We equip hotels whose staff spend much of each shift carrying meals and supplies to rooms. We need a hotel delivery robot that rides the lifts alone and hands orders to guests.

1. Volume is 3,000 a year. It is a middle-priced product: cost matters, but it must look right in a lobby.
2. It carries two orders in separately locked compartments with powered doors. Each takes 10 kg and a box 280 × 280 × 240 mm, and can be divided when the orders are small.
3. Doors shut, it is at most 500 mm wide, 620 mm long and 1,200 mm high, and weighs at most 60 kg empty.
4. It must turn round on the spot in a passage 700 mm wide.
5. Loaded, it travels at 0.8 m/s, climbs 5° ramps and crosses 15 mm sills.
6. It works 9 hours on a charge and recharges without staff.
7. A stop button halts wheels and doors without relying on software. The loaded robot stops from full speed within 0.4 m on hard hotel floors, wet or dry, and stays put on a ramp.
8. Standing empty, it does not tip under a 60 N sideways push 1 m above the floor.
9. Doors open within 4 s and sweep no more than 100 mm ahead of the body. A closing door presses a hand with no more than 10 N at its free edge.
10. With a flat battery, staff can still open both compartments and push the robot away.
11. It sees people and furniture ahead and to both sides, calls lifts by radio, and serves guests through a touch screen.
12. It works indoors at 0 to 45 °C. Compartments are aired, and disinfected between runs without exposing anyone.

---

**What the numbers ask**

I plan for 48 kg empty and 68 kg loaded. A 5° ramp then pulls with 68 × 9.81 × sin 5° = 58 N. The sill is harder: a 75 mm castor meeting a 15 mm edge needs a push of 1.33 times its load. I estimate 200 N in all, still to be tested.

**Two cabins, one above the other**

Two 280 mm boxes side by side need 560 mm before any wall, so the 500 mm limit stacks the cabins. Each is 384 mm wide and 298 mm high at its mouth, with floors at 255 and 599 mm. The main battery and the wheel drives go below them, the screen above. The body comes to about 455 × 554 × 1,081 mm.

**Turning inside 700 mm**

Drive wheels at one end with castors at the other would be simpler. With the axle 176 mm behind the middle, though, the front corners swing on a radius of about 460 mm and need 920 mm. I put both wheels at mid-length, with two castors ahead and two behind. The farthest corner is then about 305 mm from the turning centre, and the robot turns in 610 mm.

Six wheels do not share an uneven floor by themselves. At the foot of a 5° ramp a rigid middle wheel would hang 8 mm in the air. Each drive wheel therefore sits on a trailing arm that drops 18 mm and rises 14 mm. The pivot is 117 mm ahead of the tread and 68 mm above the floor, so forward pull presses the tyre down by 68/117 = 0.58 of itself. A 171 N spring on each arm, with the wheel's own weight, puts about 286 N on the two tyres.

**Not falling over**

The castors stand as far out as the skirt lets them swivel. Turned inward, they touch the floor 100 to 117 mm from the centre line, so the body tips about a line 108 mm out at mid-length. With equal tyre loads only the castors resist, and the far ones lift at (471 − 286) N × 0.108 m / 1 m = 20 N, far below the brief's 60 N. I join both arms with a 12 mm torsion bar, so the outer tyre, 185 mm out, can take the whole 286 N. That gives (185 × 0.108 + 286 × 0.185) / 1 = 73 N.

**Driving and stopping**

Each 165 mm hub motor is rated at 8 N m, with a 15 N m peak. The ramp takes 58 × 0.0825 / 2 = 2.4 N m a wheel. The sill takes about 8.3 N m, slightly over the rating and well inside the peak. At 93 rpm the robot runs at 0.8 m/s.

Spring-applied brakes of 4 N m a wheel give 97 N at the floor, so the stop takes 68 × 0.8² / (2 × 97) = 0.22 m. Braking also lifts the tyres by 0.58 of its own force, so on wet stone, with friction 0.3, they pass only 0.3 × 286 / (1 + 0.3 × 0.58) = 73 N. That makes 0.30 m before brake delay, and still holds the ramp's 58 N.

The stop button's two normally closed contacts lie in series in the 12 V supply of brakes, doors and drive relay. A reserve battery feeds a hold-to-run brake release behind the service cover, so a flat robot can be pushed.

**Doors that stay close to the body**

One leaf per cabin would sweep a 434 mm radius and reach about 230 mm ahead of the bumper. Two leaves sweep 287 mm at most and reach about 81 mm. The price is width: open lower leaves stand about 440 mm out on each side.

On each side, both levels turn about the same upright line, and all four worm gear motors lie in a 25 mm gap between the cabins. Two motors cannot share that line, so each stands 18 mm to one side and drives through equal gears of module 1 and 18 teeth. A 10 mm hexagon shaft and a goose-neck carrier, extruded in 6063, move the leaf round the side panel's edge.

A leaf weighs under 1 kg. On a 5° slope it asks about 1 × 9.81 × 0.087 × 0.2 = 0.17 N m of a 1.4 N m drive. The current limit is 1.4 N m too. The shortest lever on an upright free edge, where the upper leaf ends below the sensor pod, is 245 mm, so the edge presses with 5.7 N. Where the leaf is cut out round the pod, the lever shrinks to about 170 mm and the force rises to 8.2 N. A hundred degrees at 36°/s takes 2.8 s.

The worm cannot be driven backwards, so a tolerance ring in the gear slips at 2 to 2.5 N m when someone forces a leaf. Solenoid bolts lock the leaves. Behind the rear panel, two steel bars push forward 17 mm and wedge all four bolts open without current.

**A frame with a slot through it**

The lidar needs 270° of clear view through a slot 23 mm high, so nothing may stand at the front or sides. The lower deck rests on two pillars inside the lidar's blind sector and on three folded risers behind.

Above it, four extruded posts, a bulkhead and a hoop carry the cabins and head. The middle deck overhangs the front posts. As bare 2.28 mm sheet about 400 mm wide, it would sag 100 × 135³ / (3 × 70,000 × 395) = 3 mm under 100 N, and the waist band would meet the lower leaves 1.5 mm below. Two ribs on a cross bar stiffen it; I estimate 0.9 mm, to be tested.

**Processes for 3,000 a year**

- The chassis is die-cast in A380 with 4 mm walls. One die forms the battery well, pivot lugs and castor platforms, which a folded tray would need as separate pieces. Bores and threads are finished in a jig.
- Outer panels, leaves and liners are injection-moulded ABS, mostly 3 mm thick, with drafted bosses. The skirt is parted beside the wheels to shorten the flow. The light band and sensor pod are PC.
- Sheet brackets, decks and risers are laser-cut and mostly bent, since this volume does not pay for stamping dies. Clinch nuts give the thin sheet its threads.
- Gears and cams are sintered; pillars and shafts are turned; wheel carriers and bearing brackets are milled from 6061.

**Power, senses and cables**

The 48 V, 12 Ah battery holds 576 Wh. At an assumed mean of 55 W that is 10.5 hours. Two ski-shaped brass contacts under the tail meet the dock, and a socket behind the service cover allows charging by hand.

Lidar, stereo cameras, sonars, a downward depth camera and a switching bumper watch the surroundings. The display computer carries the radios. Each cabin has two fans and a UV-C lamp, which works only with both leaves shut and bolted.

Motor leads leave through the hollow axles, with a loop for suspension travel. A trunk climbs the rear bay to the cabin board, from where a loom feeds the head.

**Assembly and service**

The base is built first: arms, wheels, castors, battery, electronics, covers. The frame, with its door drives, goes on as a unit, then the bench-wired head. Liners, locks, sills and leaves follow, and the outer panels and skirt close the body. The battery drops out below; the power and cabin boards lie behind the back panels.

**Check against the brief**

1. Volume: processes suit it. Cost: not costed; parts, tools and assembly must be priced before release. Looks: yours to judge from the model.
2. Compartments: met, except for the load. With the partition out, the tighter upper cabin leaves at least 300 × 300 × 260 mm. The 10 kg load is not yet shown for the upper level: its estimated sag of 0.9 mm must stay within the 1.5 mm gap under test, or the ribs must be thicker.
3. Size and mass: met, at about 455 × 554 × 1,081 mm and 48 kg.
4. Turning: met, 610 mm.
5. Speed and ramp: met. Sill: to be tested on dry floors. From rest, pushing the castors up needs friction of about 0.5, and the tyres' own climb over the edge needs 47 / 67.5 = 0.7, so on wet stone, at 0.3, they slip and the sill is missed. Sills must be taken forwards because backing unloads the tyres. A question to the buyer: may sills that get wet have 5° wedges, 15 / tan 5° = 171 mm long?
6. Running time: not shown. At 55 W a new battery gives 10.5 h, and 9 h once 14 % of the capacity is lost. But in motion computers, sensors and screen are rated at 38.5 W, brakes at 8 W, fans and lights at 7 W: 53 W before traction and converter losses. A day's mean must be worked out; above 576 / 9 = 64 W the battery must grow. Docking: to be tested.
7. Stop without software and ramp hold: met. Distance on the level: 0.22 m dry and 0.30 m wet, plus brake delay, which may last (0.4 − 0.30) / 0.8 = 0.12 s; to be tested. Down a wet 5° ramp only 73 − 58 = 15 N is left and full speed takes 1.45 m, so the navigation computer must hold the robot to 0.2 m/s down every ramp on its map: 68 × 0.2² / (2 × 15) = 0.09 m. This limit is not in the model yet. May the distance there rest on software? If not, arm springs and brakes must be stronger. With friction at 0.25, 62 − 58 = 4 N would still stop it from 0.2 m/s in 0.34 m; to be tested on a wet ramp.
8. Side push: met, 73 N.
9. Doors: time and sweep met, at 2.8 s and 81 mm. Edge force: 8.2 N at worst on the level by calculation. On a 5° slope the leaf's weight makes it (1.4 + 0.17) / 0.17 = 9.2 N, a thin margin that rests on the current limit, so not yet shown; to be tested on the level and on the slope. A limit of 1.6 N m would give 10.4 N there; if the edge presses harder than 10 N, the limit must come down.
10. Flat battery: pushing met for about 50 minutes (80 % of 0.7 Ah, at 0.66 A), while the reserve battery is charged. Opening the cabins: missed, as it means unscrewing the rear panel first. Staff need a keyed flap in that panel, just below the bars' ends because these lie close under its top edge. Its lock, its seat in the panel's mould and a finger's reach to the bars, which end 58 mm inside the skin and travel 17 mm, are still to be worked out. The leaves have no handles, so a 50 mm suction cup must come in the box. Set 35 mm from the robot's middle, it must pull with up to (2.5 + 0.17) / 0.172 = 16 N to make the gear slip; at a quarter of an atmosphere it holds 1,963 × 0.025 = 49 N. Pulling the leaves open is to be tested.
11. Sensing, lift and screen: fitted; to be tested on site.
12. Temperature, airing and disinfection: to be tested. Exposure: not shown. A lip keeps the lamps' direct rays off the leaves, but stray UV-C at door gaps and vents must be measured, and baffles added where it gets out.

Two weak spots remain. A door motor can be replaced only with at least its cabin's liner out. Apart from shielded bearings, seals at the doors, collars round the bolt holes and raised air inlets in the base, nothing keeps water out.

To the buyer: the model that follows does not yet contain the keyed flap and the suction cup under point 10, which hold up its release; the wedges and the stop on wet ramps await your answers.

design.py (build123d, millimetres) builds the pieces and their assembly, and ends with product, the parts list, where each made piece names the folder of its shop programs. Its other words: bodies: what moves as one, the first standing still; joins: how the copies of a body hold; joints: a tree, each at 0 in the pose drawn; stops: copies that meet at the end of a range; couples: gears, screws, belts and cables; followers: pushed along until they touch; rolls: how it runs on the floor; springs: their two ends; order: each copy with the way it comes from, and how far; show: about six seconds of the product at work; along: threaded on before the wire is fixed; carries: the load of its use; yearly: how many are made in a year; spec: the ratings, loads, sizes and flows of such a product; drives: what moves each axis; tools: tool points with their payload; harnesses: wires and cables with their ends, holds and runs, cut to length. Part 1 of 5:

FILE: design.py
"""Hotel delivery robot: two hub wheels, four castors, two cabins with four powered door leaves. x forward, y left, z up."""
from functools import cache
from math import acos, atan2, cos, degrees, hypot, pi, radians, sin, tan

from build123d import *


# ---- Skin
WALL = 3
SEAM, PANEL_GAP = 0.6, 1  # round the bezel; between the other fixed panels
DRAFT, PIN_DRAFT, PILOT = 1.2, 0.5, 2.9  # of bosses and wells; of core pins; mouth of the hole for a 3.5 tapping screw
WIDEST_X = 60  # the plan is widest here; bearings round the body are taken from this line
HULL = [  # z, back, front, half width, fullness of the front
    (0, -265, 265, 221, 3.2),
    (230, -272, 273, 227, 3.1),
    (585, -263, 256, 227, 3.1),
    (780, -252, 238, 226, 3.2),
    (850, -246, 227, 223, 3.3),
    (910, -240, 211, 213, 3.4),
    (945, -236, 197, 205, 3.6),
    (985, -232, 170, 197, 4.2),
    (1100, -220, 150, 178, 4.6),
]
BACK_FULLNESS = 4.5
SCOOP = [(-300, 848, 876), (-40, 848, 876), (-8, 850, 880), (15, 863, 897), (45, 901, 935), (75, 950, 978), (110, 990, 1015), (260, 1000, 1025)]  # x, z of the shoulder's edge, z of the neck's foot
NECK_FOOT = (860, -216, 202, 4.8)  # z, back, half width, fullness
NECK_OVERHANG = [(0, 2), (88, 2), (110, 10), (140, 9), (180, 3)]  # bearing, how far the cap stands over the neck
CROWN = [(964, 24.5, -137, 0), (980, 24.8, -128, 0), (998, 25.5, -103, 0), (1017, 26.3, -67, 1), (1034.6, 27, -31, 4)]  # z at the widest line, slope, back, inset
SCREEN_SLOPE = CROWN[-1][1]
BEZEL_DEPTH = 26
GLASS_MARGIN, GLASS_T = 5, 2
LIT_AREA = (126, 220)
LIGHT_BAND_H, LIGHT_BAND_TIP, LIGHT_BAND_LAND = 21, -2, 0.7
REAR_SEAM = [(-205, 20), (-205, 560), (-190, 842, 20), (-110, 940)]  # x, z
BEZEL_BACK_X, BACK_SPLIT_Z = -54, 585
SPRUE_AT, SPRUE_HOLE = -99, 6  # the bezel's sprue stands under the glass, next to the thick rim, and is drilled off
SLOT_Z, SLOT_END = (220, 243), -55  # the lidar's slot
INLETS, INLET_W, INLET_PITCH, INLET_SILL = 12, 3.2, 8, 7  # slits in each wall of the slot
WAIST_Z = (575, 596)
DOOR_Z = {"lower": (243, 573.5), "upper": (597.5, 944)}
DOOR_SEAM = [(114, 20), (114, 243), (102, 585), (97, 835), (139, 945)]  # x, z of the side panels' front edge
DOOR_GAP = 3
BEVEL_DEPTH, SEAM_BEVEL, SLOT_BEVEL = 1.3, 10, 6  # along the side panels' front edge, and the slot's lower lip
SKIRT_Z, SKIRT_LAP = 24, 5  # the skirt laps over the panels' lower edges
SKIRT_STEP_Z = 50  # below this step the skirt is set in
SKIRT_FOOT = [(SKIRT_Z, 2.5), (SKIRT_STEP_Z + 5, -1.7)]  # z, inset from the hull
SKIRT = [(SKIRT_STEP_Z, -4.2), (80, -4.2), (110, -4.2)]  # 1.6 of room round the panels
SKIRT_WALL, SKIRT_LUG_X, BUMPER_LEAD = 2.6, 95, (255, 45, 40)
BUMPER_DEPTH = 12  # the strip leads skirt and doors by more than its switching travel
SKIRT_TOP = [(-300, 96), (-200, 96), (-158, 62), (135, 62), (168, 86), (300, 82)]  # x, z
TRIM_SCREWS = {"side": (140, 62), "back": (166, 77)}  # bearing and z of the screws through the skirt
POD_Z, POD_X, POD_SIZE = 948, (170, 230), (172, 54)
POD_WINDOW, POD_WINDOW_AT = (90, 24), (207, 0, 925.5)
CAMERA_AT, CAMERA_TILT, CAMERA_SIZE, CAMERA_HOLES = (216, 0, 938), 50, (90, 25, 25), 45  # looks down, and sees the floor from 125 ahead of the bumper
STOP_Z, STOP_X, STOP_WELL = 1001, -126, 46
STOP_TABS = 7  # the button's four tabs stand on a square, one contact to a side
CEILING_CAMERA_X = -80
GRILLE_AT, GRILLE_R, GRILLE_TOP = (108, 952), 33, 965  # y, z and radius of its round ends; top of the band between them
GRILLE_PITCH = 8
VENT_Y, VENT_Z, VENT_R, VENT_PITCH, VENT_SLOT = 128, (510, 769), 18, 8, 4.5
SERVICE_Z, SERVICE_SIZE, SERVICE_R, SERVICE_SEAT_X = 362, (88, 94), 34, -267
GRIP_W, GRIP_GAP = 22, 11  # the finger's way in, half in the cover's top edge and half above it
HOOK_L, VENT_COLLAR_X, LUG_HOLE, WALL_HOLE = 12, -222, 5, 4.2
BASE_SLOPE_X, BASE_NOSE_Z, NOSE_R = 175, 206, 4  # from here the base's top falls to its nose
STEREO_AT, STEREO_SPLAY, STEREO_TILT, SCOOP_BLEND = (250, 66, 189), 40, 30, 12
SONAR_Y, SONAR_Z, SONAR_PITCH, SONAR_X = 113, 145, 26, 244
CORNER_LIGHT_Y, CORNER_LIGHT_Z = (125, 196), {1: 73, -1: 84}  # front, rear

# ---- Stock
PITCH = {2: 0.4, 3: 0.5, 4: 0.7, 5: 0.8, 6: 1.0, 8: 1.25}
STEEL, ALLOY, PLATE, CLAMP_T = 1.9, 2.28, 4.76, 7.94
CLINCH = {3: (4.2, 6.3, 1.5), 4: (5.4, 7.9, 2), 5: (6.4, 8.7, 2)}  # hole, outer diameter and height of a clinch nut
GROMMET_D, RELEASE_GROMMET_D = 25, 12
WASHER = (6.4, 18, 1.6)  # ISO 7093 M6

# ---- Base
CHASSIS_TOP, CHASSIS_BOTTOM, CAST, PAD = 112, 27, 4, 6.4  # the wall grows to a pad round each thread
TROUGH_X, TROUGH_Y = 100, 154
WHEEL_D, WHEEL_W, WHEEL_Y = 165, 50, 185
AXLE_D, AXLE_FLATS, AXLE_END_Y, LEAD_PITCH = 16, 14, 109, 9
ARM_X, ARM_Y, ARM_W, ARM_Z, CLAMP_X = (-26, 129), 135, 30, (55, 90), 18  # each wheel carrier is a trailing arm
ARM_PIVOT, ARM_SWING = (117, 68), (-9, 7)  # x, z; the wheels drop 18 and rise 14, and their pull presses them down by 0.58 of itself
TORSION_D, TORSION_SEAT, TORSION_TWIST = 12, 12.03, 2  # the bar ties both arms together, so that the wheels' whole track holds the body upright
SPRING_PIN_D, SPRING_PIN_L, SPRING_PIN_WALL, SPRING_PIN_CHAMFER, SPRING_PIN_SLOT = 4, 30, 0.8, 0.75, 0.48
PIVOT_BUSH, PIVOT_PLAY, PIVOT_LUG_T = (14, 9, 20, 1), 0.3, 8  # housing bore 14 H7, length, flange and its thickness
BUFFERS = {"Bump buffer": (20, 20, 6, 18), "Rebound buffer": (20, 10, 6, 15), "Spring pilot": (15, 15, 4, 13)}  # diameter, height, stud and its length
REBOUND_X, END_THREAD = 33, 16  # the last is the depth of the blind M6 threads
SPRING_X, SPRING_Z, SPRING_POCKET = 45, (86, 133), 25
SPRING_D, SPRING_WIRE, SPRING_COILS, SPRING_FREE = 24, 2.6, 10, 83  # 171 N each: the tyres carry 286 N at rest, and 400 N while they push the loaded castors up a 15 mm sill
BRIDGE_FOOT, BRIDGE_SCREW, LID_STANDOFF_H = (103, 136, 22), (126, 131), 50  # the spring bridge's foot: its bend, its end and its width
CASTOR_AT = {1: (188, 120), -1: (-176, 137)}  # front, rear; as far out as the skirt lets them swivel
CASTOR_H, CASTOR_D, CASTOR_TRAIL, CASTOR_HOLES = 100, 75, 20, (61.5, 51.5)
BATTERY_SIZE, BATTERY_LEAD = (178, 188, 76), (-70, -86)
DRIVER_X, DRIVER_SIZE = -56, (96, 130, 31)
COMPUTER_X, COMPUTER_SIZE = 50, (90, 110, 40)
PILLAR_X, PILLAR_Y, PILLAR_D, SKIRT_POST_X = 116, 52, 16, 240
SIDE_RISER_X, SIDE_RISER_Y, SIDE_RISER_W = -158, 171, 92
CROSS_RISER_X, CROSS_RISER_W, RISER_FLANGE = -168, 160, 28
STANDOFF_H, SPACER_H = 80, 8
LIDAR_X = 205
CONTACT_Y, CONTACT_W, CONTACT_T, CONTACT_DROP, CONTACT_RAMP = 24, 18, 1.21, 4.3, 30
CONTACT_X, CONTACT_SOLE, CONTACT_SCREWS, CONTACT_TAG_Z = (-259, -186), (-240, -213), (-253.5, -197), 36
BOARD_T = 1.6
POWER_BOARD, MOTION_BOARD, CABIN_BOARD = (150, 116), (100, 76), (150, 100)
BOARD_MARGIN = 5  # from the edge to the screws

# ---- Frame
DECK_TOP, MID_TOP, TOP_Z = 248, 565, 903
POST, POST_TOP = 20, 846
FRONT_POST, REAR_POST = (25, 207), (-178, 178)
PEG_Z, REAR_PEG_Z = (300, 760), (612, 812)
RIB_Y, RIB_X, RIB_H, RIB_SCREWS, RIB_THREAD = 104, (-150, 234), 26, (-140, -20, 140, 222), 7.5  # two ribs on a cross bar carry the middle deck's nose
HOOP_T, HOOP_W, TOP_HALF, TOP_FLANGE = 3.04, 30, 142, 25
HEAD_LEG_X, HEAD_BACK_X, HEAD_ROOF_Z, HEAD_FACE, HEAD_HALF = (-142, 170), -104, 1056, 22, 122
HEAD_LIGHT_Z = 1042
SERVICE_PANEL_X = -246
RESERVE_AT, RESERVE_SIZE, RESERVE_HOLES = (-134, 345), (56, 48, 24), 60  # y, z on the bulkhead's back

# ---- Cabins
CABIN_W, CABIN_H, CABIN_BACK, CABIN_MOUTH, LINER = 384, 298, -145, 106, 2.5
PARTITION_T, LINER_FOOT, RUNNER_Y = 4, 138, 38
SILL_INSET, HEADER_INSET = 7.7, 8
SILL_BACK, SILL_RIB_Z, WINDOW_X, WALL_SCREW_Z = CABIN_MOUTH + 1.6, 586, 62, 140  # the last above the cabin floor
FAN, FAN_T, FAN_PITCH, DUCT_L = 40, 10, 32, 58
LAMP_Z, LAMP_LEAD_Y, LAMP_LEAD_Z = 280, 40, 277  # above the cabin floor
LAMP_HOOD = 14  # the LEDs look down behind a lip, so that no direct ray reaches the leaves

# ---- Door drives; heights along a shaft count from the plane midway between the cabins
PIVOT_X, PIVOT_Y, SWING = 74, 207, 100
MOTOR_H, MOTOR_HOLES = 25, [(x, y) for x in (-25, 8) for y in (-9, 9)]
MODULE, TEETH, GEAR_W, PINION_PLAY, BRIDGE_Y = 1, 18, 10, 0.06, 185
MESH_SET = 1.2  # each motor slides so far in its slots, to set the backlash
RING_W, RING_SQUEEZE, GROOVE_D, GROOVE_W = 7, 0.08, 7, 7.2  # seat of the tolerance ring 8 x 7, on which the gear slips when a hand forces a leaf
BRACKET_AT, BRACKET_T, BRACKET_LEG, BRACKET_NOSE, BRACKET_SCREWS = (29.5, 238), 6, 30, 28, (12, 24)
STOP_ROD_AT, STOP_ROD_D, STOP_ROD_L, STOP_ROD_SEAT, STOP_SLEEVE = 22, 6, 208, 6.03, (8, 150)  # the open leaf's carrier lands on a sleeved rod between its two brackets
BEARING_BORE, BEARING_D, BEARING_W, BEARING_FLANGE = 8, 16, 5, 1.1  # F688
JOURNAL_D, SEAT_D = 7.97, 16.03  # slip fits, filled with retaining compound
SHAFT_HEX, JOURNAL_L, STUB_D, STUB_L, STUB_FLAT, END_PLAY = 10, 8, 6, 14, 2.5, 0.3
CARRIER_AT, CARRIER_H, CARRIER_T, GOOSENECK_R = 146, 160, 3, 43
LEAF_PULL, LEAF_SEAT, LEAF_SCREWS, LEAF_PITCH = 60, 233, (30, 78), 60  # the carrier's seat: bearing, distance, screws along it and up it
LINING_SCREW_Z, LINING_BOSS = 40, (8.4, 3.3, 14)  # the carrier is screwed to the lining: diameter, bore and depth of its bosses
LEAF_BOSS, WELL_FLOOR = (5, 2, 9), 2  # the lining is screwed to the leaf through wells; the bosses' walls are 1.65 at the root, 55 % of the skin
LINING_Z, LINING_T, LINING_DEPTH = {"lower": (259, 553), "upper": (607, 884)}, 2.2, 9
SWITCH_T, SWITCH_FACE, SWITCH_HOLES = 5.8, 15, (20, 3.25)
LEVER_ROOT, LEVER_ANGLES = (-SWITCH_FACE - 0.9, -5.3), (8, 18)  # pressed, free
ROLLER_AT, ROLLER_R = (2.2, 10), 1.8
CAM_R, CAM_H, LOBE_TIP, LOBE_FLANK = 9.4, 5.6, (12, 1.2), 55  # the roller stands on the flank, which lifts it 0.2 for each degree of the leaf
LOCK_X, LOCK_Y, LOCK_SIZE = 223, {"lower": 56, "upper": 34}, (16, 15, 30)
LOCK_HOLES, LOCK_PLUG = [(4, 5), (-4, 5)], (-LOCK_SIZE[0] / 2, 0, -3)
BOLT_D, BOLT_OUT, BOLT_STROKE, BOLT_BEVEL, KEEPER_AT, KEEPER_HOLE = 6, 10.5, 6.5, 5, 22.7, 9
LOCK_PIN_D, LOCK_PIN_AT, LOCK_PIN_REACH = 2, 2.5, 13.5  # each bolt's release pin stands out of the case, so far behind its middle
RELEASE_Y, RELEASE_H, RELEASE_TAIL, RELEASE_TRAVEL = sum(LOCK_Y.values()) / 2, 6.5, -205, 17  # a bar on each side, pushed from behind the rear panel, wedges the pins of two locks apart
WEDGE_H, WEDGE_L, WEDGE_NOSE, LOCK_WAY = 15, 14, 2, 12  # it draws both bolts by 6, of which 4 free the keepers; the locks slide back onto its nose
KEEPER_BEARING, KEEPER_TAIL = 43, 20  # the way that a keeper leaves its bolt; its tail holds the bolt down for the last 5 degrees
KEEPER_T, KEEPER_DRAFT, KEEPER_END_Y = 1.7, 1, 135  # a slide forms one face, so that the keeper is no thicker at its root
SEAL_SQUEEZE, SEAL_LIP = 0.8, 0.5
DOOR_BUFFER_H, DOOR_BUFFER_BEARING = 4.9, 14

# ---- Places worked out from the sizes
X, Y, Z = Vector(1, 0, 0), Vector(0, 1, 0), Vector(0, 0, 1)
SIDES, LEVELS = (1, -1), {"lower": -1, "upper": 1}
CUT, ON_FLOOR = Mode.SUBTRACT, (Align.CENTER, Align.CENTER, Align.MIN)


def heading(bearing):
    return Vector(cos(radians(bearing)), sin(radians(bearing)), 0)


def table(rows, at):
    """The row at a value of the first column, on a smooth curve through the rows that never overshoots them."""
    at = min(max(at, rows[0][0]), rows[-1][0])
    k = max(i for i in range(len(rows) - 1) if rows[i][0] <= at)
    rates = [[(v - u) / (rows[i + 1][0] - rows[i][0]) for u, v in zip(rows[i], rows[i + 1])] for i in (max(k - 1, 0), k, min(k + 1, len(rows) - 2))]
    first, last = ([2 * p * q / (p + q) if p * q > 0 else 0 for p, q in zip(a, b)] for a, b in zip(rates, rates[1:]))
    h = rows[k + 1][0] - rows[k][0]
    t = (at - rows[k][0]) / h
    return [(1 + 2 * t) * (1 - t) ** 2 * a + t * (1 - t) ** 2 * h * p + t * t * (3 - 2 * t) * b + t * t * (t - 1) * h * q for a, b, p, q in zip(rows[k], rows[k + 1], first, last)][1:]


def oval(bearing, z, length, half, fullness):
    way = heading(bearing)
    return Vector(WIDEST_X, 0, z) + way * (abs(way.X / length) ** fullness + abs(way.Y / half) ** fullness) ** (-1 / fullness)


def on_hull(bearing, z, inset=0.0, slope=0.0, back=None):
    """The point of the hull on a bearing, in a plane that passes the widest line at z and falls forward by slope."""
    point = Vector(WIDEST_X, 0, z)
    for _ in range(14 if slope else 1):
        rear, front, half, fullness = table(HULL, point.Z)
        length, fullness = (front - WIDEST_X, fullness) if heading(bearing).X > 0 else (WIDEST_X - (back or rear), BACK_FULLNESS)
        point = oval(bearing, z, length - inset, half - inset, fullness)
        point -= Z * (point.X - WIDEST_X) * tan(radians(slope))
    return point


def pairs(way, *points):
    """Each point with its direction, on the left and on the right."""
    return [(Vector(x, s * y, z), Vector(way.X, s * way.Y, way.Z)) for x, y, z in points for s in SIDES[: 2 if y else 1]]


def on(planes, way, *points):
    """The same points and direction in each of several planes."""
    return [(plane.from_local_coords(p), plane.from_local_coords(way) - plane.origin) for plane in planes for p in points]


def board_corners(size, z):
    return [(i * (size[0] / 2 - BOARD_MARGIN), j * (size[1] / 2 - BOARD_MARGIN), z) for i in SIDES for j in SIDES]


def leaf_seat(level):
    return Plane(LEAF_OUT * LEAF_SEAT + Z * (DRIVE_Z + LEVELS[level] * CARRIER_AT), x_dir=LEAF_ALONG, z_dir=LEAF_OUT)


def behind_skin(at, way, distance):
    """The point of a line that lies a distance short of the skin's inner face."""
    for _ in range(8):
        bearing = degrees(atan2(at.Y, at.X - WIDEST_X))
        at += way * (on_hull(bearing, at.Z, WALL) - at).dot(heading(bearing))
    return at - way * distance


AXLE_Z, TRAY_TOP, DECK_Z, MID_Z = WHEEL_D / 2, CHASSIS_TOP + STEEL, DECK_TOP - PLATE, MID_TOP - ALLOY
CLAMP_Z, SPRING_BRIDGE_TOP, SENSOR_Z = AXLE_Z + AXLE_D / 2, SPRING_Z[1] + PLATE, CHASSIS_TOP + STANDOFF_H
DRIVE_Z, BRIDGE_TOP, HEAD_Z = MID_TOP + MOTOR_H / 2, MID_TOP + MOTOR_H + STEEL, TOP_Z + STEEL
FLOOR_Z = {"lower": DECK_TOP + 7, "upper": BRIDGE_TOP + 7}
BULKHEAD_X = REAR_POST[0] + POST / 2  # its back; the front lies one thickness ahead
BULKHEAD_FACE, POST_BACK, POST_REACH = BULKHEAD_X + ALLOY, REAR_POST[0] - POST / 2, PIVOT_X - FRONT_POST[0] - POST / 2
SHOULDERS = (BRACKET_AT[0] + BRACKET_T + BEARING_FLANGE, BRACKET_AT[1] - BRACKET_T - BEARING_FLANGE - END_PLAY)
GEAR_AT, CAM_AT = SHOULDERS[0] - JOURNAL_L - GEAR_W, SHOULDERS[1] + JOURNAL_L
LEAF_OUT, LEAF_ALONG = heading(LEAF_PULL), heading(LEAF_PULL - 90)
ROLLER = Vector(*LEVER_ROOT) + Vector(*ROLLER_AT).rotate(Axis.Z, -LEVER_ANGLES[0])  # pressed
LOBE_LEAD = LOBE_FLANK - degrees(acos((ROLLER_R + heading(LOBE_FLANK).dot(Vector(*LOBE_TIP))) / ROLLER.length))  # from the pressed roller to the lobe's middle
SCREEN = Plane((69, 0, CROWN[-1][0] - (69 - WIDEST_X) * tan(radians(SCREEN_SLOPE)))).rotated((0, SCREEN_SLOPE, 0))  # face of the glass; x runs down the slope
STEREO = Plane(STEREO_AT, x_dir=heading(STEREO_SPLAY + 90), z_dir=heading(STEREO_SPLAY) * cos(radians(STEREO_TILT)) + Z * sin(radians(STEREO_TILT)))
STEREO_SEATS = [Plane(at, x_dir=heading(s * STEREO_SPLAY + 90), z_dir=way) for s, (at, way) in zip(SIDES, pairs(STEREO.z_dir, STEREO.offset(-16).origin))]
CAMERA = Plane(CAMERA_AT, x_dir=Y, z_dir=X.rotate(Axis.Y, CAMERA_TILT)).offset(-CAMERA_SIZE[2])  # its back
SONAR_EYES = [Vector(SONAR_X + 6, s * SONAR_Y + j * SONAR_PITCH / 2, SONAR_Z) for s in SIDES for j in SIDES]
DOORS = [(level, s) for level in LEVELS for s in SIDES]
SHAFTS = [Plane((PIVOT_X, s * PIVOT_Y, DRIVE_Z), x_dir=X, z_dir=Z * LEVELS[level]) for level, s in DOORS]
BRACKETS = [Plane(p.offset(at).origin, x_dir=X, z_dir=p.z_dir * way) for p in SHAFTS for at, way in zip(BRACKET_AT, SIDES)]
MOTORS = [Plane((PIVOT_X - LEVELS[level] * MODULE * TEETH, s * PIVOT_Y, DRIVE_Z + LEVELS[level] * MOTOR_H / 2), x_dir=Y * s, z_dir=Z * LEVELS[level]) for level, s in DOORS]
LOCKS = [Plane((LOCK_X, s * LOCK_Y[level], MID_TOP + LOCK_SIZE[2] / 2), x_dir=X, z_dir=Z * LEVELS[level]) for level, s in DOORS]
GROMMETS = [Plane(at, z_dir=X) for at in (*((BULKHEAD_X + ALLOY / 2, s * 69, 583) for s in SIDES), (HEAD_LEG_X[0] + STEEL / 2, 0, 932))]
RELEASE_BARS = [Plane((0, s * RELEASE_Y, LOCKS[0].origin.Z)) for s in SIDES]
RELEASE_GROMMETS = [Plane(p.origin + X * (BULKHEAD_X + ALLOY / 2), z_dir=X) for p in RELEASE_BARS]
ARMS = [Plane((0, s * ARM_Y, 0)) for s in SIDES]
HUBS = [Plane((0, s * WHEEL_Y, AXLE_Z), x_dir=X * s, z_dir=Y * s) for s in SIDES]
TORSION_BAR = Plane((ARM_PIVOT[0], 0, ARM_PIVOT[1]), x_dir=X, z_dir=Y)
PIVOT_BUSHES = [Plane(at, z_dir=way) for at, way in pairs(Y, (ARM_PIVOT[0], ARM_Y - ARM_W / 2 - PIVOT_PLAY - PIVOT_BUSH[3], ARM_PIVOT[1]))]
CASTORS = [Plane((x, s * y, CASTOR_H)) for x, y in CASTOR_AT.values() for s in SIDES]
CASTOR_AXLES = [Plane((p.origin.X - CASTOR_TRAIL, p.origin.Y, CASTOR_D / 2), x_dir=X, z_dir=Y) for p in CASTORS]
SWITCHES = [p.offset(BRACKET_AT[1] + k * SWITCH_T) for p in SHAFTS for k in (0, 1)]  # shut, open
OPENING = [s * LEVELS[level] for level, s in DOORS]  # the sense in which each shaft opens, about its own z
CAMS = [p.offset(CAM_AT + k * CAM_H).location * Rot(0, 0, degrees(atan2(ROLLER.Y, ROLLER.X)) + sense * turn) for p, sense in zip(SHAFTS, OPENING) for k, turn in enumerate((LOBE_LEAD, -SWING - LOBE_LEAD))]
FANS = [Plane((BULKHEAD_X, s * VENT_Y, z), x_dir=Y * -s, z_dir=-X) for z in VENT_Z for s in SIDES]
SPEAKERS = [Plane((HEAD_LEG_X[0], s * 88, 940), x_dir=Y * s, z_dir=-X) for s in SIDES]
SIDE_RISERS = [Plane((SIDE_RISER_X, s * SIDE_RISER_Y, CHASSIS_TOP), x_dir=Y * -s, z_dir=Z) for s in SIDES]
CROSS_RISER = Plane((CROSS_RISER_X, 0, CHASSIS_TOP))
RISER_H, RISER_HOLES = DECK_Z - CHASSIS_TOP, {SIDE_RISER_W: (17, 34), CROSS_RISER_W: (17, 58)}
SKIRT_POST_H = CHASSIS_TOP - CAST - CHASSIS_BOTTOM
POWER_SEAT = Plane((CROSS_RISER_X - SPACER_H, 0, 177.5), x_dir=-Y, z_dir=-X)
MOTION_SEAT = Plane((196, 0, CHASSIS_TOP + SPACER_H), x_dir=-Y, z_dir=Z)
CABIN_SEAT = Plane((BULKHEAD_X - SPACER_H, 0, 665), x_dir=-Y, z_dir=-X)
RESERVE_SEAT = Plane((BULKHEAD_X, *RESERVE_AT), x_dir=-Y, z_dir=-X)
STOP_SEAT = Plane((STOP_X, 0, STOP_Z), x_dir=-Y, z_dir=-X)
SWITCH_SEAT, SOCKET_SEAT, RELEASE_SEAT = (Plane((SERVICE_PANEL_X, y, SERVICE_Z + z), x_dir=Z, z_dir=-X) for y, z in ((-17, 0), (17, -14), (17, 14)))
HEAD_UNDERSIDE = -HEAD_FACE - STEEL
PEGS = pairs(Y, *[(FRONT_POST[0], FRONT_POST[1] + POST / 2, z) for z in PEG_Z]) + pairs(-X, *[(POST_BACK, REAR_POST[1], z) for z in REAR_PEG_Z])
CROSS_BAR_L = 2 * (FRONT_POST[1] - POST / 2 - ALLOY)
BACK_HOOKS = [on_hull(bearing, BACK_SPLIT_Z, WALL + 0.4) for bearing in (160, 170, 180, 190, 200)]
REAR_POST_JOBS = ("middle deck back", "bulkhead", "side panels", "rear panel")
TIE_Y, TIE_Z, SERVICE_TIE_Y, RESERVE_TIE_Y = 92, (290, 400, 500, 610, 735, 840), 24, -62  # cable ties up the bulkhead
CABIN_TIE, DECK_TIES, DECK_TIE_Y, TRAY_TIES, TRAY_TIE_Y = 68, (-15, -125, 150), 75, (-40, 70), 87
BRAKE_TIE = (140, 88)

# Every machine screw goes in with medium-strength thread lock, or a nylon patch where it passes through ABS; those of the axle clamps are tightened to 3 N m
FIXINGS = {  # what is fastened: the piece, and for each copy the middle of the face under its head and the way to the head
    "castors": ("Screw M8x12", on(CASTORS, -Z, *[(i * CASTOR_HOLES[0] / 2, j * CASTOR_HOLES[1] / 2, -2.5) for i in SIDES for j in SIDES])),
    **{f"{hand} axle": ("Screw M6x20", on([arm], Z, *[(i * CLAMP_X, 0, CLAMP_Z + CLAMP_T) for i in SIDES])) for hand, arm in zip(("left", "right"), ARMS)},
    "spring bridges": ("Screw M6x16", pairs(Z, *[(i * BRIDGE_SCREW[0], BRIDGE_SCREW[1], CHASSIS_TOP + PLATE) for i in SIDES])),
    "lid standoffs": ("Standoff M4x50", pairs(Z, (-SPRING_X, ARM_Y, SPRING_BRIDGE_TOP))),
    "battery": ("Screw M6x12", pairs(-Z, *[(i * 68, 72, CHASSIS_BOTTOM - STEEL) for i in SIDES])),
    "hatch": ("Screw M5x10", pairs(-Z, *[(i * 78, 112, CHASSIS_BOTTOM - STEEL) for i in SIDES])),
    "pillar feet": ("Screw M6x16", pairs(-Z, (PILLAR_X, PILLAR_Y, CHASSIS_TOP - CAST))),
    "pillar tops": ("Screw M6x16", pairs(Z, (PILLAR_X, PILLAR_Y, DECK_TOP))),
    "post feet": ("Screw M6x16", pairs(-Z, (*FRONT_POST, DECK_Z), (*REAR_POST, DECK_Z))),
    "hoop": ("Screw M6x16", pairs(Z, (*FRONT_POST, POST_TOP + HOOP_T))),
    "tray": ("Screw M4x8", pairs(Z, (116, 24, TRAY_TOP), (-116, 60, TRAY_TOP))),
    "servo driver": ("Screw M4x8", pairs(Z, *[(DRIVER_X + i * 34, 71, TRAY_TOP + 3) for i in SIDES])),
    "computer": ("Screw M4x8", pairs(Z, *[(COMPUTER_X + i * 32, 61, TRAY_TOP + 3) for i in SIDES])),
    "riser feet": ("Screw M5x10", [f for planes, w in ((SIDE_RISERS, SIDE_RISER_W), ([CROSS_RISER], CROSS_RISER_W)) for f in on(planes, Z, *[(RISER_HOLES[w][0], s * RISER_HOLES[w][1], STEEL) for s in SIDES])]),
    "riser tops": ("Screw M5x10", [f for planes, w in ((SIDE_RISERS, SIDE_RISER_W), ([CROSS_RISER], CROSS_RISER_W)) for f in on(planes, Z, *[(RISER_HOLES[w][0], s * RISER_HOLES[w][1], RISER_H + PLATE) for s in SIDES])]),
    "sensor standoffs": ("Standoff M4x80", pairs(Z, (146, 68, CHASSIS_TOP), (196, 60, CHASSIS_TOP))),
    "skirt posts": ("Screw M6x16", pairs(Z, *[(i * SKIRT_POST_X, 0, CHASSIS_TOP) for i in SIDES])),
    "skirt ends": ("Screw M6x16", pairs(-Z, *[(i * SKIRT_POST_X, 0, SKIRT_Z - WASHER[2]) for i in SIDES])),
    "sensor plate": ("Screw M4x8", pairs(Z, (146, 68, SENSOR_Z + STEEL), (196, 60, SENSOR_Z + STEEL))),
    "lidar": ("Screw M3x6", [(Vector(LIDAR_X, 0, SENSOR_Z) + heading(b) * 24, -Z) for b in (60, 180, 300)]),
    "stereo cameras": ("Screw M3x6", on(STEREO_SEATS, -Z, (17, 0, -STEEL), (-17, 0, -STEEL))),
    "sonars": ("Tapping screw 2.9x9.5", pairs(-X, *[(SONAR_X - 2, SONAR_Y, SONAR_Z + j * 15) for j in SIDES])),
    "power spacers": ("Spacer M3x8", on([POWER_SEAT], Z, *board_corners(POWER_BOARD, -SPACER_H))),
    "power board": ("Screw M3x6", on([POWER_SEAT], Z, *board_corners(POWER_BOARD, BOARD_T))),
    "motion spacers": ("Spacer M3x8", on([MOTION_SEAT], Z, *board_corners(MOTION_BOARD, -SPACER_H))),
    "motion board": ("Screw M3x6", on([MOTION_SEAT], Z, *board_corners(MOTION_BOARD, BOARD_T))),
    "cabin spacers": ("Spacer M3x8", on([CABIN_SEAT], Z, *board_corners(CABIN_BOARD, -SPACER_H))),
    "cabin board": ("Screw M3x6", on([CABIN_SEAT], Z, *board_corners(CABIN_BOARD, BOARD_T))),
    "base cover": ("Screw M4x8", pairs(Z, (150, 190, CHASSIS_TOP - CAST + PAD + 2.6))),
    "base lid": ("Screw M4x8", pairs(Z, (-SPRING_X, ARM_Y, SPRING_BRIDGE_TOP + LID_STANDOFF_H + 2.5), (160, 20, SENSOR_Z + STEEL + 2.5))),
    "skirt": ("Screw M4x12", pairs(-Z, *[(i * SKIRT_LUG_X, 196, SKIRT_Z) for i in SIDES])),
    "contacts": ("Tapping screw 2.9x9.5", pairs(-Z, *[(x, CONTACT_Y, SKIRT_Z - CONTACT_T) for x in CONTACT_SCREWS])),
    "contact leads": ("Screw M4x6", pairs(X, (CONTACT_X[1], CONTACT_Y, CONTACT_TAG_Z))),
    **{f"skirt {name}": ("Tapping screw 2.9x13", pairs(way, on_hull(*TRIM_SCREWS[name], SKIRT[-1][1] - 0.4))) for name, way in (("side", Y), ("back", -X))},
    "cross bar": ("Screw M6x35", pairs(Y, (FRONT_POST[0], FRONT_POST[1] + POST / 2, DRIVE_Z))),
    "deck ribs": ("Screw M4x8", pairs(-Z, *[(x, RIB_Y, MID_Z) for x in RIB_SCREWS])),
    "middle deck back": ("Screw M4x12", pairs(X, (BULKHEAD_FACE + ALLOY, REAR_POST[1], 546))),
    "bulkhead": ("Screw M4x8", pairs(X, *[(BULKHEAD_FACE, REAR_POST[1], z) for z in (300, 780)])),
    "lower motors": ("Screw M3x6", on(MOTORS[:2], Z, *[(*h, ALLOY) for h in MOTOR_HOLES])),
    "upper motors": ("Screw M3x6", on(MOTORS[2:], Z, *[(*h, STEEL) for h in MOTOR_HOLES])),
    "motor bridges": ("Screw M4x8", pairs(-Z, (123, 167, MID_Z), (123, 203, MID_Z))),
    "floor bearer": ("Screw M4x8", pairs(-Z, (43, 0, MID_Z), (119, 0, MID_Z))),
    "locks": ("Screw M3x6", on(LOCKS, -X, *[(-LOCK_SIZE[0] / 2 - STEEL, *h) for h in LOCK_HOLES])),
    "lock bracket": ("Screw M4x8", pairs(-Z, (203, 58, MID_Z))),
    "bearing brackets": ("Screw M4x25", on(BRACKETS, -X, *[(-POST_REACH - POST, 0, z) for z in BRACKET_SCREWS])),
    "switches": ("Screw M2x16", on(SHAFTS, Z, *[(-SWITCH_HOLES[0], s * SWITCH_HOLES[1], BRACKET_AT[1] + 2 * SWITCH_T) for s in SIDES])),
    "cams": ("Set screw M3x6", on(map(Plane, CAMS), -X, (-STUB_D / 2 - 6, 0, CAM_H / 2))),
    "carriers": ("Screw M3x16", pairs(Y, *[(PIVOT_X, PIVOT_Y + SHAFT_HEX / 2, DRIVE_Z + j * (CARRIER_AT + k * LEAF_PITCH)) for j in (-1, 1) for k in (-1, 0, 1)])),
    **{f"{level} leaves": ("Tapping screw 4.2x16", pairs(-LEAF_OUT, *[leaf_seat(level).from_local_coords((u, j * LINING_SCREW_Z, -CARRIER_T)) for u in LEAF_SCREWS for j in SIDES])) for level in LEVELS},
    **{f"{level} linings": ("Tapping screw 2.5x10", pairs(-LEAF_OUT, *[behind_skin(leaf_seat(level).from_local_coords((u, k * LEAF_PITCH)), LEAF_OUT, LEAF_BOSS[2] + WELL_FLOOR) for u in LEAF_SCREWS for k in (-1, 0, 1)])) for level in LEVELS},
    "top deck sides": ("Screw M4x6", pairs(Z, (FRONT_POST[0], TOP_HALF - 11, HEAD_Z))),
    "top deck": ("Screw M4x8", pairs(-Z, (-179, 65, TOP_Z - ALLOY))),
    "head": ("Screw M4x8", pairs(-Z, (181, 70, TOP_Z), (-179, 88, TOP_Z - ALLOY))),
    "bezel": ("Tapping screw 3.5x13", on([SCREEN], -Z, *[(i * 89, s * 100, HEAD_UNDERSIDE) for i in SIDES for s in SIDES])),
    "cap": ("Tapping screw 3.5x13", pairs(-Z, (-70, 80, HEAD_ROOF_Z - STEEL))),
    "neck": ("Tapping screw 3.5x13", pairs(X, (HEAD_LEG_X[0] + STEEL, 54, 934), (HEAD_LEG_X[0] + STEEL, 30, 955))),
    "pod": ("Tapping screw 3.5x38", pairs(-X, (HEAD_LEG_X[1] - STEEL, 58, 940))),
    "depth camera": ("Screw M3x6", on([CAMERA], -Z, *[(s * CAMERA_HOLES / 2, 0, -STEEL) for s in SIDES])),
    "ceiling camera": ("Screw M3x6", pairs(-Z, (CEILING_CAMERA_X, 20, HEAD_ROOF_Z - STEEL))),
    "speakers": ("Screw M3x6", on(SPEAKERS, -Z, (16, 16, -STEEL), (-16, -16, -STEEL))),
    "head computer": ("Screw M3x6", on([SCREEN], -Z, *[(i * 36, s * 70, HEAD_UNDERSIDE - 2) for i in SIDES for s in SIDES])),
    "header": ("Screw M4x8", pairs(X, (HEAD_LEG_X[1] + 2.5, 108, 922))),
    **{f"{level} liner": ("Tapping screw 3.5x13", pairs(-X, (BULKHEAD_X, 125, z + 30), (BULKHEAD_X, 70, z + 255))) for level, z in FLOOR_Z.items()},
    **{f"{level} lamp": ("Screw M3x6", pairs(-X, (CABIN_BACK - LINER, 85, z + LAMP_Z))) for level, z in FLOOR_Z.items()},
    "fans": ("Screw M3x16", on(FANS, Z, *[(i * FAN_PITCH / 2, i * FAN_PITCH / 2, FAN_T + 2) for i in SIDES])),
    "service bracket": ("Screw M4x8", pairs(X, (BULKHEAD_FACE, 56, SERVICE_Z))),
    "reserve battery": ("Screw M4x8", on([RESERVE_SEAT], Z, *[(0, j * RESERVE_HOLES / 2, 2.5) for j in SIDES])),
    "lower sill": ("Screw M4x6", pairs(Z, (130, 175, DECK_TOP + 2), (225, 60, DECK_TOP + 2))),
    "upper sill": ("Tapping screw 3.5x13", pairs(-Z, (128, 130, MID_Z), (200, 95, MID_Z))),
    "waist band": ("Tapping screw 3.5x13", pairs(-Z, (241, 0, MID_Z), (152, 203, MID_Z))),
    "side panels": ("Screw M4x8", pairs(-X, *[(POST_BACK - 2.4, REAR_POST[1], z) for z in (280, 690)])),
    "side walls": ("Tapping screw 3.5x13", pairs(-Y, *[(FRONT_POST[0], CABIN_W / 2 - (CABIN_MOUTH - FRONT_POST[0] + 2) * tan(radians(1)), z + WALL_SCREW_Z) for z in FLOOR_Z.values()])),
    "rear panel": ("Screw M4x8", pairs(-X, *[(POST_BACK - 2.4, REAR_POST[1], z) for z in (331, 557)])),
}
CLINCHED = {  # threads in sheet: for each screw of a job, the sheet that holds its nut, and what the screw passes before it
    "servo driver": [("Tray-1", 3 + STEEL)] * 4,
    "computer": [("Tray-1", 3 + STEEL)] * 4,
    "riser tops": [(sheet, PLATE + STEEL) for sheet in ("Side riser-1", "Side riser-2", "Cross riser-1") for _ in SIDES],
    "power spacers": [("Cross riser-1", STEEL)] * 4,
    "base lid": [(None, 0)] * 2 + [("Sensor plate-1", 2.5 + STEEL)] * 2,
    "cabin spacers": [("Bulkhead-1", ALLOY)] * 4,
    "fans": [("Bulkhead-1", FAN_T + 2 + ALLOY)] * 8,
    "reserve battery": [("Bulkhead-1", 2.5 + ALLOY)] * 2,
    "service bracket": [("Service bracket-1", ALLOY + STEEL)] * 2,
    "motor bridges": [(f"Motor bridge-{n}", ALLOY + STEEL) for n in (1, 2, 1, 2)],
    "floor bearer": [("Floor bearer-1", ALLOY + STEEL)] * 2,
    "lock bracket": [("Lock bracket-1", ALLOY + STEEL)] * 2,
    "top deck": [("Top deck-1", ALLOY + STEEL)] * 2,
    "head": [("Head bracket-1", under + 2 * STEEL) for under in (0, ALLOY) for _ in SIDES],
    "head computer": [("Head bracket-1", 2 + STEEL)] * 4,
    "header": [("Head bracket-1", 2.5 + STEEL)] * 2,
    "contact leads": [(f"Dock contact-{n}", CONTACT_T) for n in (1, 2)],
}
NUTS = {d: [(sheet, Plane(at - way * grip, z_dir=-way)) for job, sheets in CLINCHED.items() for (sheet, grip), (at, way) in zip(sheets, FIXINGS[job][1]) if sheet and f"M{d}x" in FIXINGS[job][0]] for d in CLINCH}


# ---- Drawing aids
def evenly(steps):
    return [k / steps for k in range(steps + 1)]


def hull_y(x, z, inset=0.0):
    rear, front, half, fullness = table(HULL, z)
    length, fullness = (front - WIDEST_X, fullness) if x > WIDEST_X else (WIDEST_X - rear, BACK_FULLNESS)
    return (half - inset) * (1 - abs((x - WIDEST_X) / (length - inset)) ** fullness) ** (1 / fullness)


@cache
def neck_top(bearing):
    z, slope, back, _ = CROWN[0]
    return on_hull(bearing, z - LIGHT_BAND_H, table(NECK_OVERHANG, 180 - abs(180 - bearing))[0], slope, back)


def on_neck(bearing, z, inset=0.0):
    foot, top = oval(bearing, NECK_FOOT[0], WIDEST_X - NECK_FOOT[1], *NECK_FOOT[2:]), neck_top(bearing)
    return foot + (top - foot) * ((z - foot.Z) / (top.Z - foot.Z)) - heading(bearing) * inset * 1.15


def ring(z, inset=0.0, slope=0.0, back=None):
    """A section of the hull, in four quarters."""
    at = lambda bearing: on_hull(bearing, z, inset, slope, back)
    ends = lambda first: [(at(b + 0.5) - at(b - 0.5)) * 90 for b in (first, first + 90)]
    return Wire([Edge.make_spline([at(first + 90 * t) for t in evenly(12)], ends(first), parameters=evenly(12), scale=False) for first in (180, 270, 0, 90)])


@cache
def hull(z0, z1, inset=0.0):
    """The body between two heights."""
    return Solid.make_loft([ring(z0 + (z1 - z0) * k / 8, inset) for k in range(9)])


@cache
def crown(wall=0.0):
    """The head, or with a wall the room in it."""
    rows = [(z - 0.9 * wall, inset + 0.85 * wall, slope, back) for z, slope, back, inset in CROWN]
    rows[-1] = (CROWN[-1][0] - 1.6 * wall, *rows[-1][1:])
    return Solid.make_loft([ring(*row) for row in rows])


@cache
def leaf_line(level):
    z0, z1 = DOOR_Z[level]
    return lambda bearing, inset: [Edge.make_spline([on_hull(bearing, z0 - 5 + (z1 - z0 + 10) * t, inset) for t in evenly(8)], parameters=evenly(8))]


def torso_line(bearing, inset):
    """Upright line of the body: flank, rounded shoulder, foot of the neck."""
    edge_z, foot_z = (z - 0.45 * inset for z in table(SCOOP, on_hull(bearing, SCOOP[0][1]).X))
    above = (lambda z: on_neck(bearing, z, inset)) if bearing > 92 else (lambda z: on_hull(bearing, z, inset + 0.5))
    edge, foot = on_hull(bearing, edge_z, inset), above(foot_z)
    flank = [on_hull(bearing, 40 + (edge_z - 49) * k / 14, inset) for k in range(15)]
    a, b, c = edge + (foot - edge) * 0.25, edge + (foot - edge) * 0.8, above(foot_z + 6)
    return [Edge.make_spline(flank, parameters=evenly(14)), Edge.make_bezier(flank[-1], edge, a), Edge.make_line(a, b), Edge.make_bezier(b, foot, c), Edge.make_line(c, above(foot_z + 45))]


def neck_line(bearing, inset):
    """Upright line of the neck, which flares out to the cap's rim."""
    z, slope, back, _ = CROWN[0]
    knee, rim = on_neck(bearing, neck_top(bearing).Z, inset), on_hull(bearing, z, inset, slope, back)
    return [Edge.make_line(on_neck(bearing, NECK_FOOT[0], inset), knee), Edge.make_line(knee, rim + (rim - knee) * 0.3)]


@cache
def panel(line, first, last, outer=0.0, inner=WALL, step=5):
    """A wall lofted through upright lines from one bearing to another; without an inner face, all the room behind it."""
    sections = []
    for bearing in range(first, last + 1, step):
        face = line(bearing, outer)
        low, high = face[0] @ 0, face[-1] @ 1
        back = line(bearing, inner) if inner else [Edge.make_line(*(Vector(WIDEST_X, 0, p.Z) + heading(bearing) * 12 for p in (low, high)))]
        sections.append(Wire([*face, Edge.make_line(high, back[-1] @ 1), *back[::-1], Edge.make_line(back[0] @ 0, low)]))
    return Solid.make_loft(sections)


def outline(points):
    """A polygon through (u, v), or (u, v, r) for a rounded corner."""
    with BuildSketch() as sketch:
        with BuildLine():
            Polyline([p[:2] for p in points], close=True)
        make_face()
        for u, v, r in (p for p in points if len(p) == 3):
            fillet(sketch.vertices().sort_by_distance((u, v, 0))[0], r)
    return sketch.sketch


def across(points, y0=-300, y1=300):
    """A side view's outline (x, z), drawn through from y0 to y1."""
    return Solid.extrude((Plane.XZ.offset(-y0) * outline(points)).face(), (0, y1 - y0, 0))


def block(x0, x1, y0, y1, z0, z1):
    return Solid.make_box(abs(x1 - x0), abs(y1 - y0), abs(z1 - z0), Plane((min(x0, x1), min(y0, y1), min(z0, z1))))


def rod(at, way, length, d, draft=0.0):
    """A round bar from a point along a direction; with draft it widens on its way."""
    plane = Plane(Vector(at), z_dir=Vector(way))
    return Solid.make_cone(d / 2, d / 2 + length * tan(radians(draft)), length, plane) if draft else Solid.make_cylinder(d / 2, length, plane)


def pad(plane, size, r, height, draft):
    """A rounded oblong on a plane, which narrows by draft as it rises."""
    lean = abs(height) * tan(radians(draft))
    with BuildPart() as part:
        for rise, less in ((0, 0), (height, lean)):
            with BuildSketch(plane.offset(rise)):
                RectangleRounded(size[0] - 2 * less, size[1] - 2 * less, max(r - less, 0.3))
        loft(ruled=True)
    return part.part


def cap_rim(x, drop=0.0):
    """Point (x, z) of the plane in which the head's cap ends."""
    return x, CROWN[0][0] - drop - (x - WIDEST_X) * tan(radians(CROWN[0][1]))


def shifted(points, dx=0.0, dz=0.0):
    return [(p[0] + dx, p[1] + dz, *p[2:]) for p in points]


def ahead_of_seam(gap):
    a, b, c, knee, top = DOOR_SEAM
    return across([*shifted([a, b, c, (*knee, 150), (top[0] + 21, top[1] + 55)], gap), (400, 1000), (400, 20)])


def under_skirt_line(gap):
    return across([*shifted([SKIRT_TOP[0], *((*p, 15) for p in SKIRT_TOP[1:-1]), SKIRT_TOP[-1]], dz=gap), (300, -20), (-300, -20)])


def over_cap_rim(gap):
    return across([cap_rim(-320, gap), cap_rim(300, gap), (300, 1200), (-320, 1200)])


@cache
def neck_opening(gap):
    """What lies above the seam between shoulder and neck."""
    feet = [on_neck(b, table(SCOOP, on_hull(b, SCOOP[0][1]).X)[1] + 9) for b in range(115, 84, -5)]
    with BuildPart() as part:
        with BuildSketch(Plane.XZ):
            with BuildLine():
                ramp = Spline([(p.X + gap, p.Z - gap) for p in feet], tangents=[(1, 0.04), (0.6, 0.8)])
                Polyline(ramp @ 1, ((ramp @ 1).X, 1150), (-320, 1150), (-320, (ramp @ 0).Y), ramp @ 0)
            make_face()
        extrude(amount=300, both=True)
    return part.part


def light_band_opening(gap):
    low = LIGHT_BAND_H - 1.5 + gap
    return across([cap_rim(-320, low), (*cap_rim(LIGHT_BAND_TIP - 26 + gap, low), 20), cap_rim(LIGHT_BAND_TIP + 12 + gap, -10), cap_rim(-320, -10)])


def over_bezel_seam(gap):
    """The seam runs parallel to the screen and turns down to the door tops."""
    x, z = DOOR_SEAM[-1]
    knee = SCREEN.from_local_coords((72, 0, -BEZEL_DEPTH - gap))
    back = BEZEL_BACK_X - gap
    return across([(back, knee.Z + (knee.X - back) * tan(radians(SCREEN_SLOPE)), 25), (knee.X, knee.Z, 35), (x + 1 - gap, z + SEAM - gap), (400, z + SEAM - gap), (400, 1300), (back, 1300)])


@cache
def pod_body(wall=0.0):
    """The sensor pod: a round-ended bar with a domed nose."""
    (x0, x1), (w, h) = POD_X, POD_SIZE
    rows = [(x0 - 0.2 * wall, 0), (x0 + 14, 0.6), (x0 + 28, 1.5), (x0 + 41, 3.5), (x1 - 8 - 0.4 * wall, 8), (x1 - wall, 17)]
    with BuildPart() as part:
        for x, less in rows:
            with BuildSketch(Plane.YZ.offset(x)), Locations((0, POD_Z)):
                inset = less + wall * (0.6 if less > 10 else 1)
                SlotOverall(w - 2 * inset, h - 2 * inset)
        loft()
    return part.part


def ahead_of_rear_seam(gap):
    return across([*shifted(REAR_SEAM, gap), (REAR_SEAM[-1][0] + gap, 1200), (400, 1200), (400, REAR_SEAM[0][1])])


@cache
def skirt_body(wall=0.0):
    foot, band = (Solid.make_loft([ring(z, inset + wall) for z, inset in rows]) for rows in (SKIRT_FOOT, SKIRT))
    return foot + (band.split(Plane.XY.offset(SKIRT_STEP_Z + wall), Keep.TOP) if wall > 0 else band)


def creases(body):
    """The edges at which two faces meet at an angle."""
    normals = lambda edge: [face.normal_at(edge @ 0.5) for face in body.faces() if edge in face.edges()]
    return [edge for edge in body.edges() if Vector.get_angle(*normals(edge)) > 12]


@cache
def base_body(wall=0.0):
    """The base's nose with its two camera scoops, or with a wall the room in it."""
    top = [(BASE_SLOPE_X, SLOT_Z[0] - wall), (280, BASE_NOSE_Z - wall)]
    behind = [(0, 235), (BASE_SLOPE_X, 235)] if wall else [(0, SLOT_Z[0] + 1.8)]
    scoop = block(180, 320, 17, 240, 150, 260)
    for at, way in ((STEREO_AT, STEREO.z_dir), ((250, 100, 177), (0.06, 0, 1)), ((222, 110, 189), (0.9, 0.12, 0.42)), ((240, 160, 189), (0.35, -0.75, 0.56))):
        scoop = scoop.split(Plane(at, z_dir=way).offset(SCOOP_BLEND), Keep.TOP)
    scoop = scoop.offset_3d(None, SCOOP_BLEND + wall)
    body = (hull(45 - wall, 230, wall) & across([(0, 0), *behind, *top, (280, 0)])).cut(scoop, scoop.mirror(Plane.XZ))
    return body if wall else body.fillet(NOSE_R, [edge for edge in creases(body) if edge.center().Z > SONAR_Z + 20 and edge.bounding_box().min.X > BASE_SLOPE_X - 1])


@cache
def lining_line(level):
    """Upright lines of a leaf's inner skin, which swells away from the outer skin between its edges."""
    z0, z1 = LINING_Z[level]

    def line(bearing, inset):
        swell = LINING_DEPTH * (1 - ((bearing - 37) / 35) ** 4)
        points = [on_hull(bearing, z0 + (z1 - z0) * k / 16, WALL + 0.5 + inset + swell * (1 - (k / 8 - 1) ** 8)) for k in range(17)]  # the foam tape under its rim is left out
        return [Edge.make_spline(points, parameters=evenly(16))]

    return line

def leaf_block(level, wall=0.0):
    """The raised block on a leaf's inner skin, on which the carrier seats."""
    seat = Plane(leaf_seat(level).from_local_coords((sum(LEAF_SCREWS) / 2, 0, wall)), x_dir=LEAF_ALONG, z_dir=LEAF_OUT)
    return pad(seat, (72 - 2 * wall, CARRIER_H + 6 - 2 * wall), 8 - wall, 45, -3)


def cabin(wall=0.0, mouth=CABIN_MOUTH):
    """A cabin's room, or with a wall its liner's outside; the floor lies at z = 0."""
    grow = 2 * wall + 2 * (mouth - CABIN_MOUTH) * tan(radians(1))
    tub = pad(Plane((mouth, 0, CABIN_H / 2), x_dir=Y, z_dir=X), (CABIN_W + grow, CABIN_H + grow), 22 + wall, CABIN_BACK - 5 - mouth, 1)
    corner = [(CABIN_BACK - wall, 156 + 0.5 * wall, 10 + wall), (-40, 224 + 1.2 * wall), (200, 230)]
    return tub & Solid.extrude((Pos(0, 0, -50) * outline(both_sides(corner))).face(), Z * 400)


def both_sides(points):
    """A plan's left half, completed by its mirror image."""
    return [*points, *((p[0], -p[1], *p[2:]) for p in points[::-1])]


def folded(points, t):
    """Section of sheet along a middle line, bent at an inner radius of one thickness."""
    line = [Vector(*p) for p in points]
    ways = [(b - a).normalized() for a, b in zip(line, line[1:])]
    sides = {1: [], -1: []}
    for point, before, after in zip(line, ways[:1] + ways, ways + ways[-1:]):
        turn, mitre = before.cross(after).Z, Z.cross(before + after) / (1 + before.dot(after))
        for side, corners in sides.items():
            corner = point + mitre * (side * t / 2)
            corners.append((corner.X, corner.Y, t if turn * side > 0 else 2 * t) if abs(turn) > 1e-6 else (corner.X, corner.Y))
    return outline(sides[1] + sides[-1][::-1])


def strip(plane, points, t, first, last):
    """Bent sheet whose middle line lies in a plane, between two distances from that plane."""
    return Solid.extrude((plane.offset(first) * folded(points, t)).face(), plane.z_dir * (last - first))


def holes(job, d, depth, start=-1.0, draft=0.0, side=0):
    """A bar along each screw of a job, from start to depth behind the face under its head; side 1 keeps the left ones."""
    return [rod(at - way * start, -way, depth - start, d, draft) for at, way in FIXINGS[job][1] if at.Y * side >= 0]


def within(shapes, room):
    return [solid for shape in shapes for solid in (shape & room).solids()]


def stem(skin, at, way, d, draft=DRAFT):
    """A boss from a point along a direction, which ends in the wall that it meets; and its free length."""
    point, normal = min((hit for hit in skin.find_intersection_points(Axis(at, way)) if (hit[0] - at).dot(way) > 0), key=lambda hit: (hit[0] - at).length)
    length = (point - at).length
    cone = rod(at - way, way, length + 2 * d, d, draft).transform_geometry(Matrix())
    return cone.split(Plane(at, z_dir=way), Keep.TOP).split(Plane(point - normal * 1.2, z_dir=normal), Keep.TOP), length


def bosses(skin, job, start, d=7, bore=PILOT, side=0):
    """A cored boss for each tapping screw of a job, from start behind its head to the wall."""
    stems = [(at - way * start, -way, *stem(skin, at - way * start, -way, d)) for at, way in FIXINGS[job][1] if at.Y * side >= 0]
    return [boss - rod(at, way, min(length - 1.2, 11 * bore), bore, -PIN_DRAFT) for at, way, boss, length in stems]


def blind_thread(at, way, depth, d):
    """A tapped hole, with the drilled room under the tap."""
    core, tip = (d - PITCH[d]) / 2, depth + 2 * PITCH[d] + 0.3 * d
    return Plane(at, z_dir=way) * turned([(0, 0), (d / 2, 0), (d / 2, depth), (core, depth), (core, tip - core * tan(radians(20))), (0, tip)])


def pilots(job, depth, start):
    """The cored holes for a job's tapping screws."""
    return holes(job, PILOT, depth, start, -PIN_DRAFT)


def nut_holes(sheet):
    """The holes for the clinch nuts of a sheet."""
    return [rod(plane.origin, -plane.z_dir, 3, CLINCH[d][0]) for d, nuts in NUTS.items() for host, plane in nuts if host == sheet]


def grommet_holes(planes, d=GROMMET_D):
    return [rod(plane.origin - X * 3, X, 6, d) for plane in planes]


def motor_slots(plane):
    """Slots for a door motor's screws, and room for its boss."""
    with BuildPart() as part:
        with BuildSketch(plane):
            Circle(5.1 + MESH_SET / 2)
            with Locations(MOTOR_HOLES):
                SlotCenterToCenter(MESH_SET, 3.4, rotation=90)
        extrude(amount=3)
    return part.part


def hull_plane(bearing, z, inset):
    """The plane that touches the hull, its normal outward."""
    along, up = (on_hull(bearing + b, z + h, inset) - on_hull(bearing - b, z - h, inset) for b, h in ((0.5, 0), (0, 1)))
    return Plane(on_hull(bearing, z, inset), z_dir=along.cross(up))


def tie_slots(plane):
    """Two slots that leave a bridge for a cable tie; the cable runs along the plane's x."""
    return [plane * block(-3, 3, s * 3, s * 6, -6, 6) for s in SIDES]


def d_bore(d, flat):
    """Section of a shaft with a flat toward +y."""
    with BuildSketch() as sketch:
        Circle(d / 2)
        with Locations((0, flat + d / 2)):
            Rectangle(d, d, mode=Mode.SUBTRACT)
    return sketch.sketch


def mirrored(part):
    with BuildPart() as other:
        add(part)
        mirror(about=Plane.XZ, mode=Mode.REPLACE)
    return other.part


def turned(points):
    """A body of revolution about z through (radius, z)."""
    with BuildPart() as part:
        with BuildSketch(Plane.XZ):
            add(outline(points))
        revolve()
    return part.part


def sleeve(bore, d, length):
    return turned([(bore / 2, 0), (d / 2, 0), (d / 2, length), (bore / 2, length)])


# ---- Outer mouldings
def peg(skin, at, way):
    """A peg of four ribs that presses into a rubber bush, with its shoulder and stem."""
    boss, length = stem(skin, at + way * 2, way, 9)
    ribs = [pad(Plane(at - way * 10, x_dir=Z, z_dir=way), size, 0.3, length + 30, -0.55) for size in ((1.6, 16), (16, 1.6))]
    return (boss + rod(at - way * 9, way, 11.5, 5.7, DRAFT)) & (ribs[0] + ribs[1])


def under_panels(job):
    """What lies below the panels' lower edge, but for a tongue behind each screw of the skirt."""
    return under_skirt_line(-SKIRT_LAP).cut(*(pad(Plane(at + way * 10 + Z * 20, x_dir=Z, z_dir=-way), (58, 24), 8, 30, -1) for at, way in FIXINGS[job][1]))


def tongue_boss(name):
    """The boss through a left tongue; its outer end meets the skirt."""
    at, way = FIXINGS[f"skirt {name}"][1][0]
    boss = Plane(at, z_dir=-way) * turned([(0, 0), (3.5, 0), (3.5, 6), (3.3, 13), (0, 13)])
    return boss.solid().transform_geometry(Matrix()).split(hull_plane(*TRIM_SCREWS[name], table(SKIRT, at.Z)[0] + SKIRT_WALL + 0.2), Keep.BOTTOM)


def tongue_holes(name, side=0):
    return holes(f"skirt {name}", 2.2, 14, 0, PIN_DRAFT, side)


def bevel(edge, inward, depths):
    """A wedge that bevels the left flank along points (x, z) of an edge; inward leads from the edge to where the bevel runs out."""
    def section(x, z, depth):
        at = lambda part, inset: Vector(x + part * inward[0], hull_y(x + part * inward[0], z + part * inward[1], inset), z + part * inward[1])
        return Wire.make_polygon([at(-0.3, depth + 0.3 * BEVEL_DEPTH), at(1.6, depth - 1.6 * BEVEL_DEPTH), at(-0.3, -5)])

    return Solid.make_loft([section(*point, depth) for point, depth in zip(edge, depths)])


def seam_bevel():
    edge = [(min(point.X for point, _ in ahead_of_seam(0).find_intersection_points(Axis((0, 0, z), X))), z) for z in range(45, 980, 30)]
    return bevel(edge, (-SEAM_BEVEL, 0), [BEVEL_DEPTH] * len(edge))


def slot_bevel():
    """It fades at the slot's end, and into the round edge of the base's nose."""
    fade = [(SLOT_END - 10, -0.6), (SLOT_END + 10, BEVEL_DEPTH), (BASE_SLOPE_X - 20, BEVEL_DEPTH), (BASE_SLOPE_X + 20, -0.6)]
    along = range(fade[0][0], fade[-1][0] + 1, 10)
    return bevel([(x, SLOT_Z[0]) for x in along], (0, -SLOT_BEVEL), [table(fade, x)[0] for x in along])
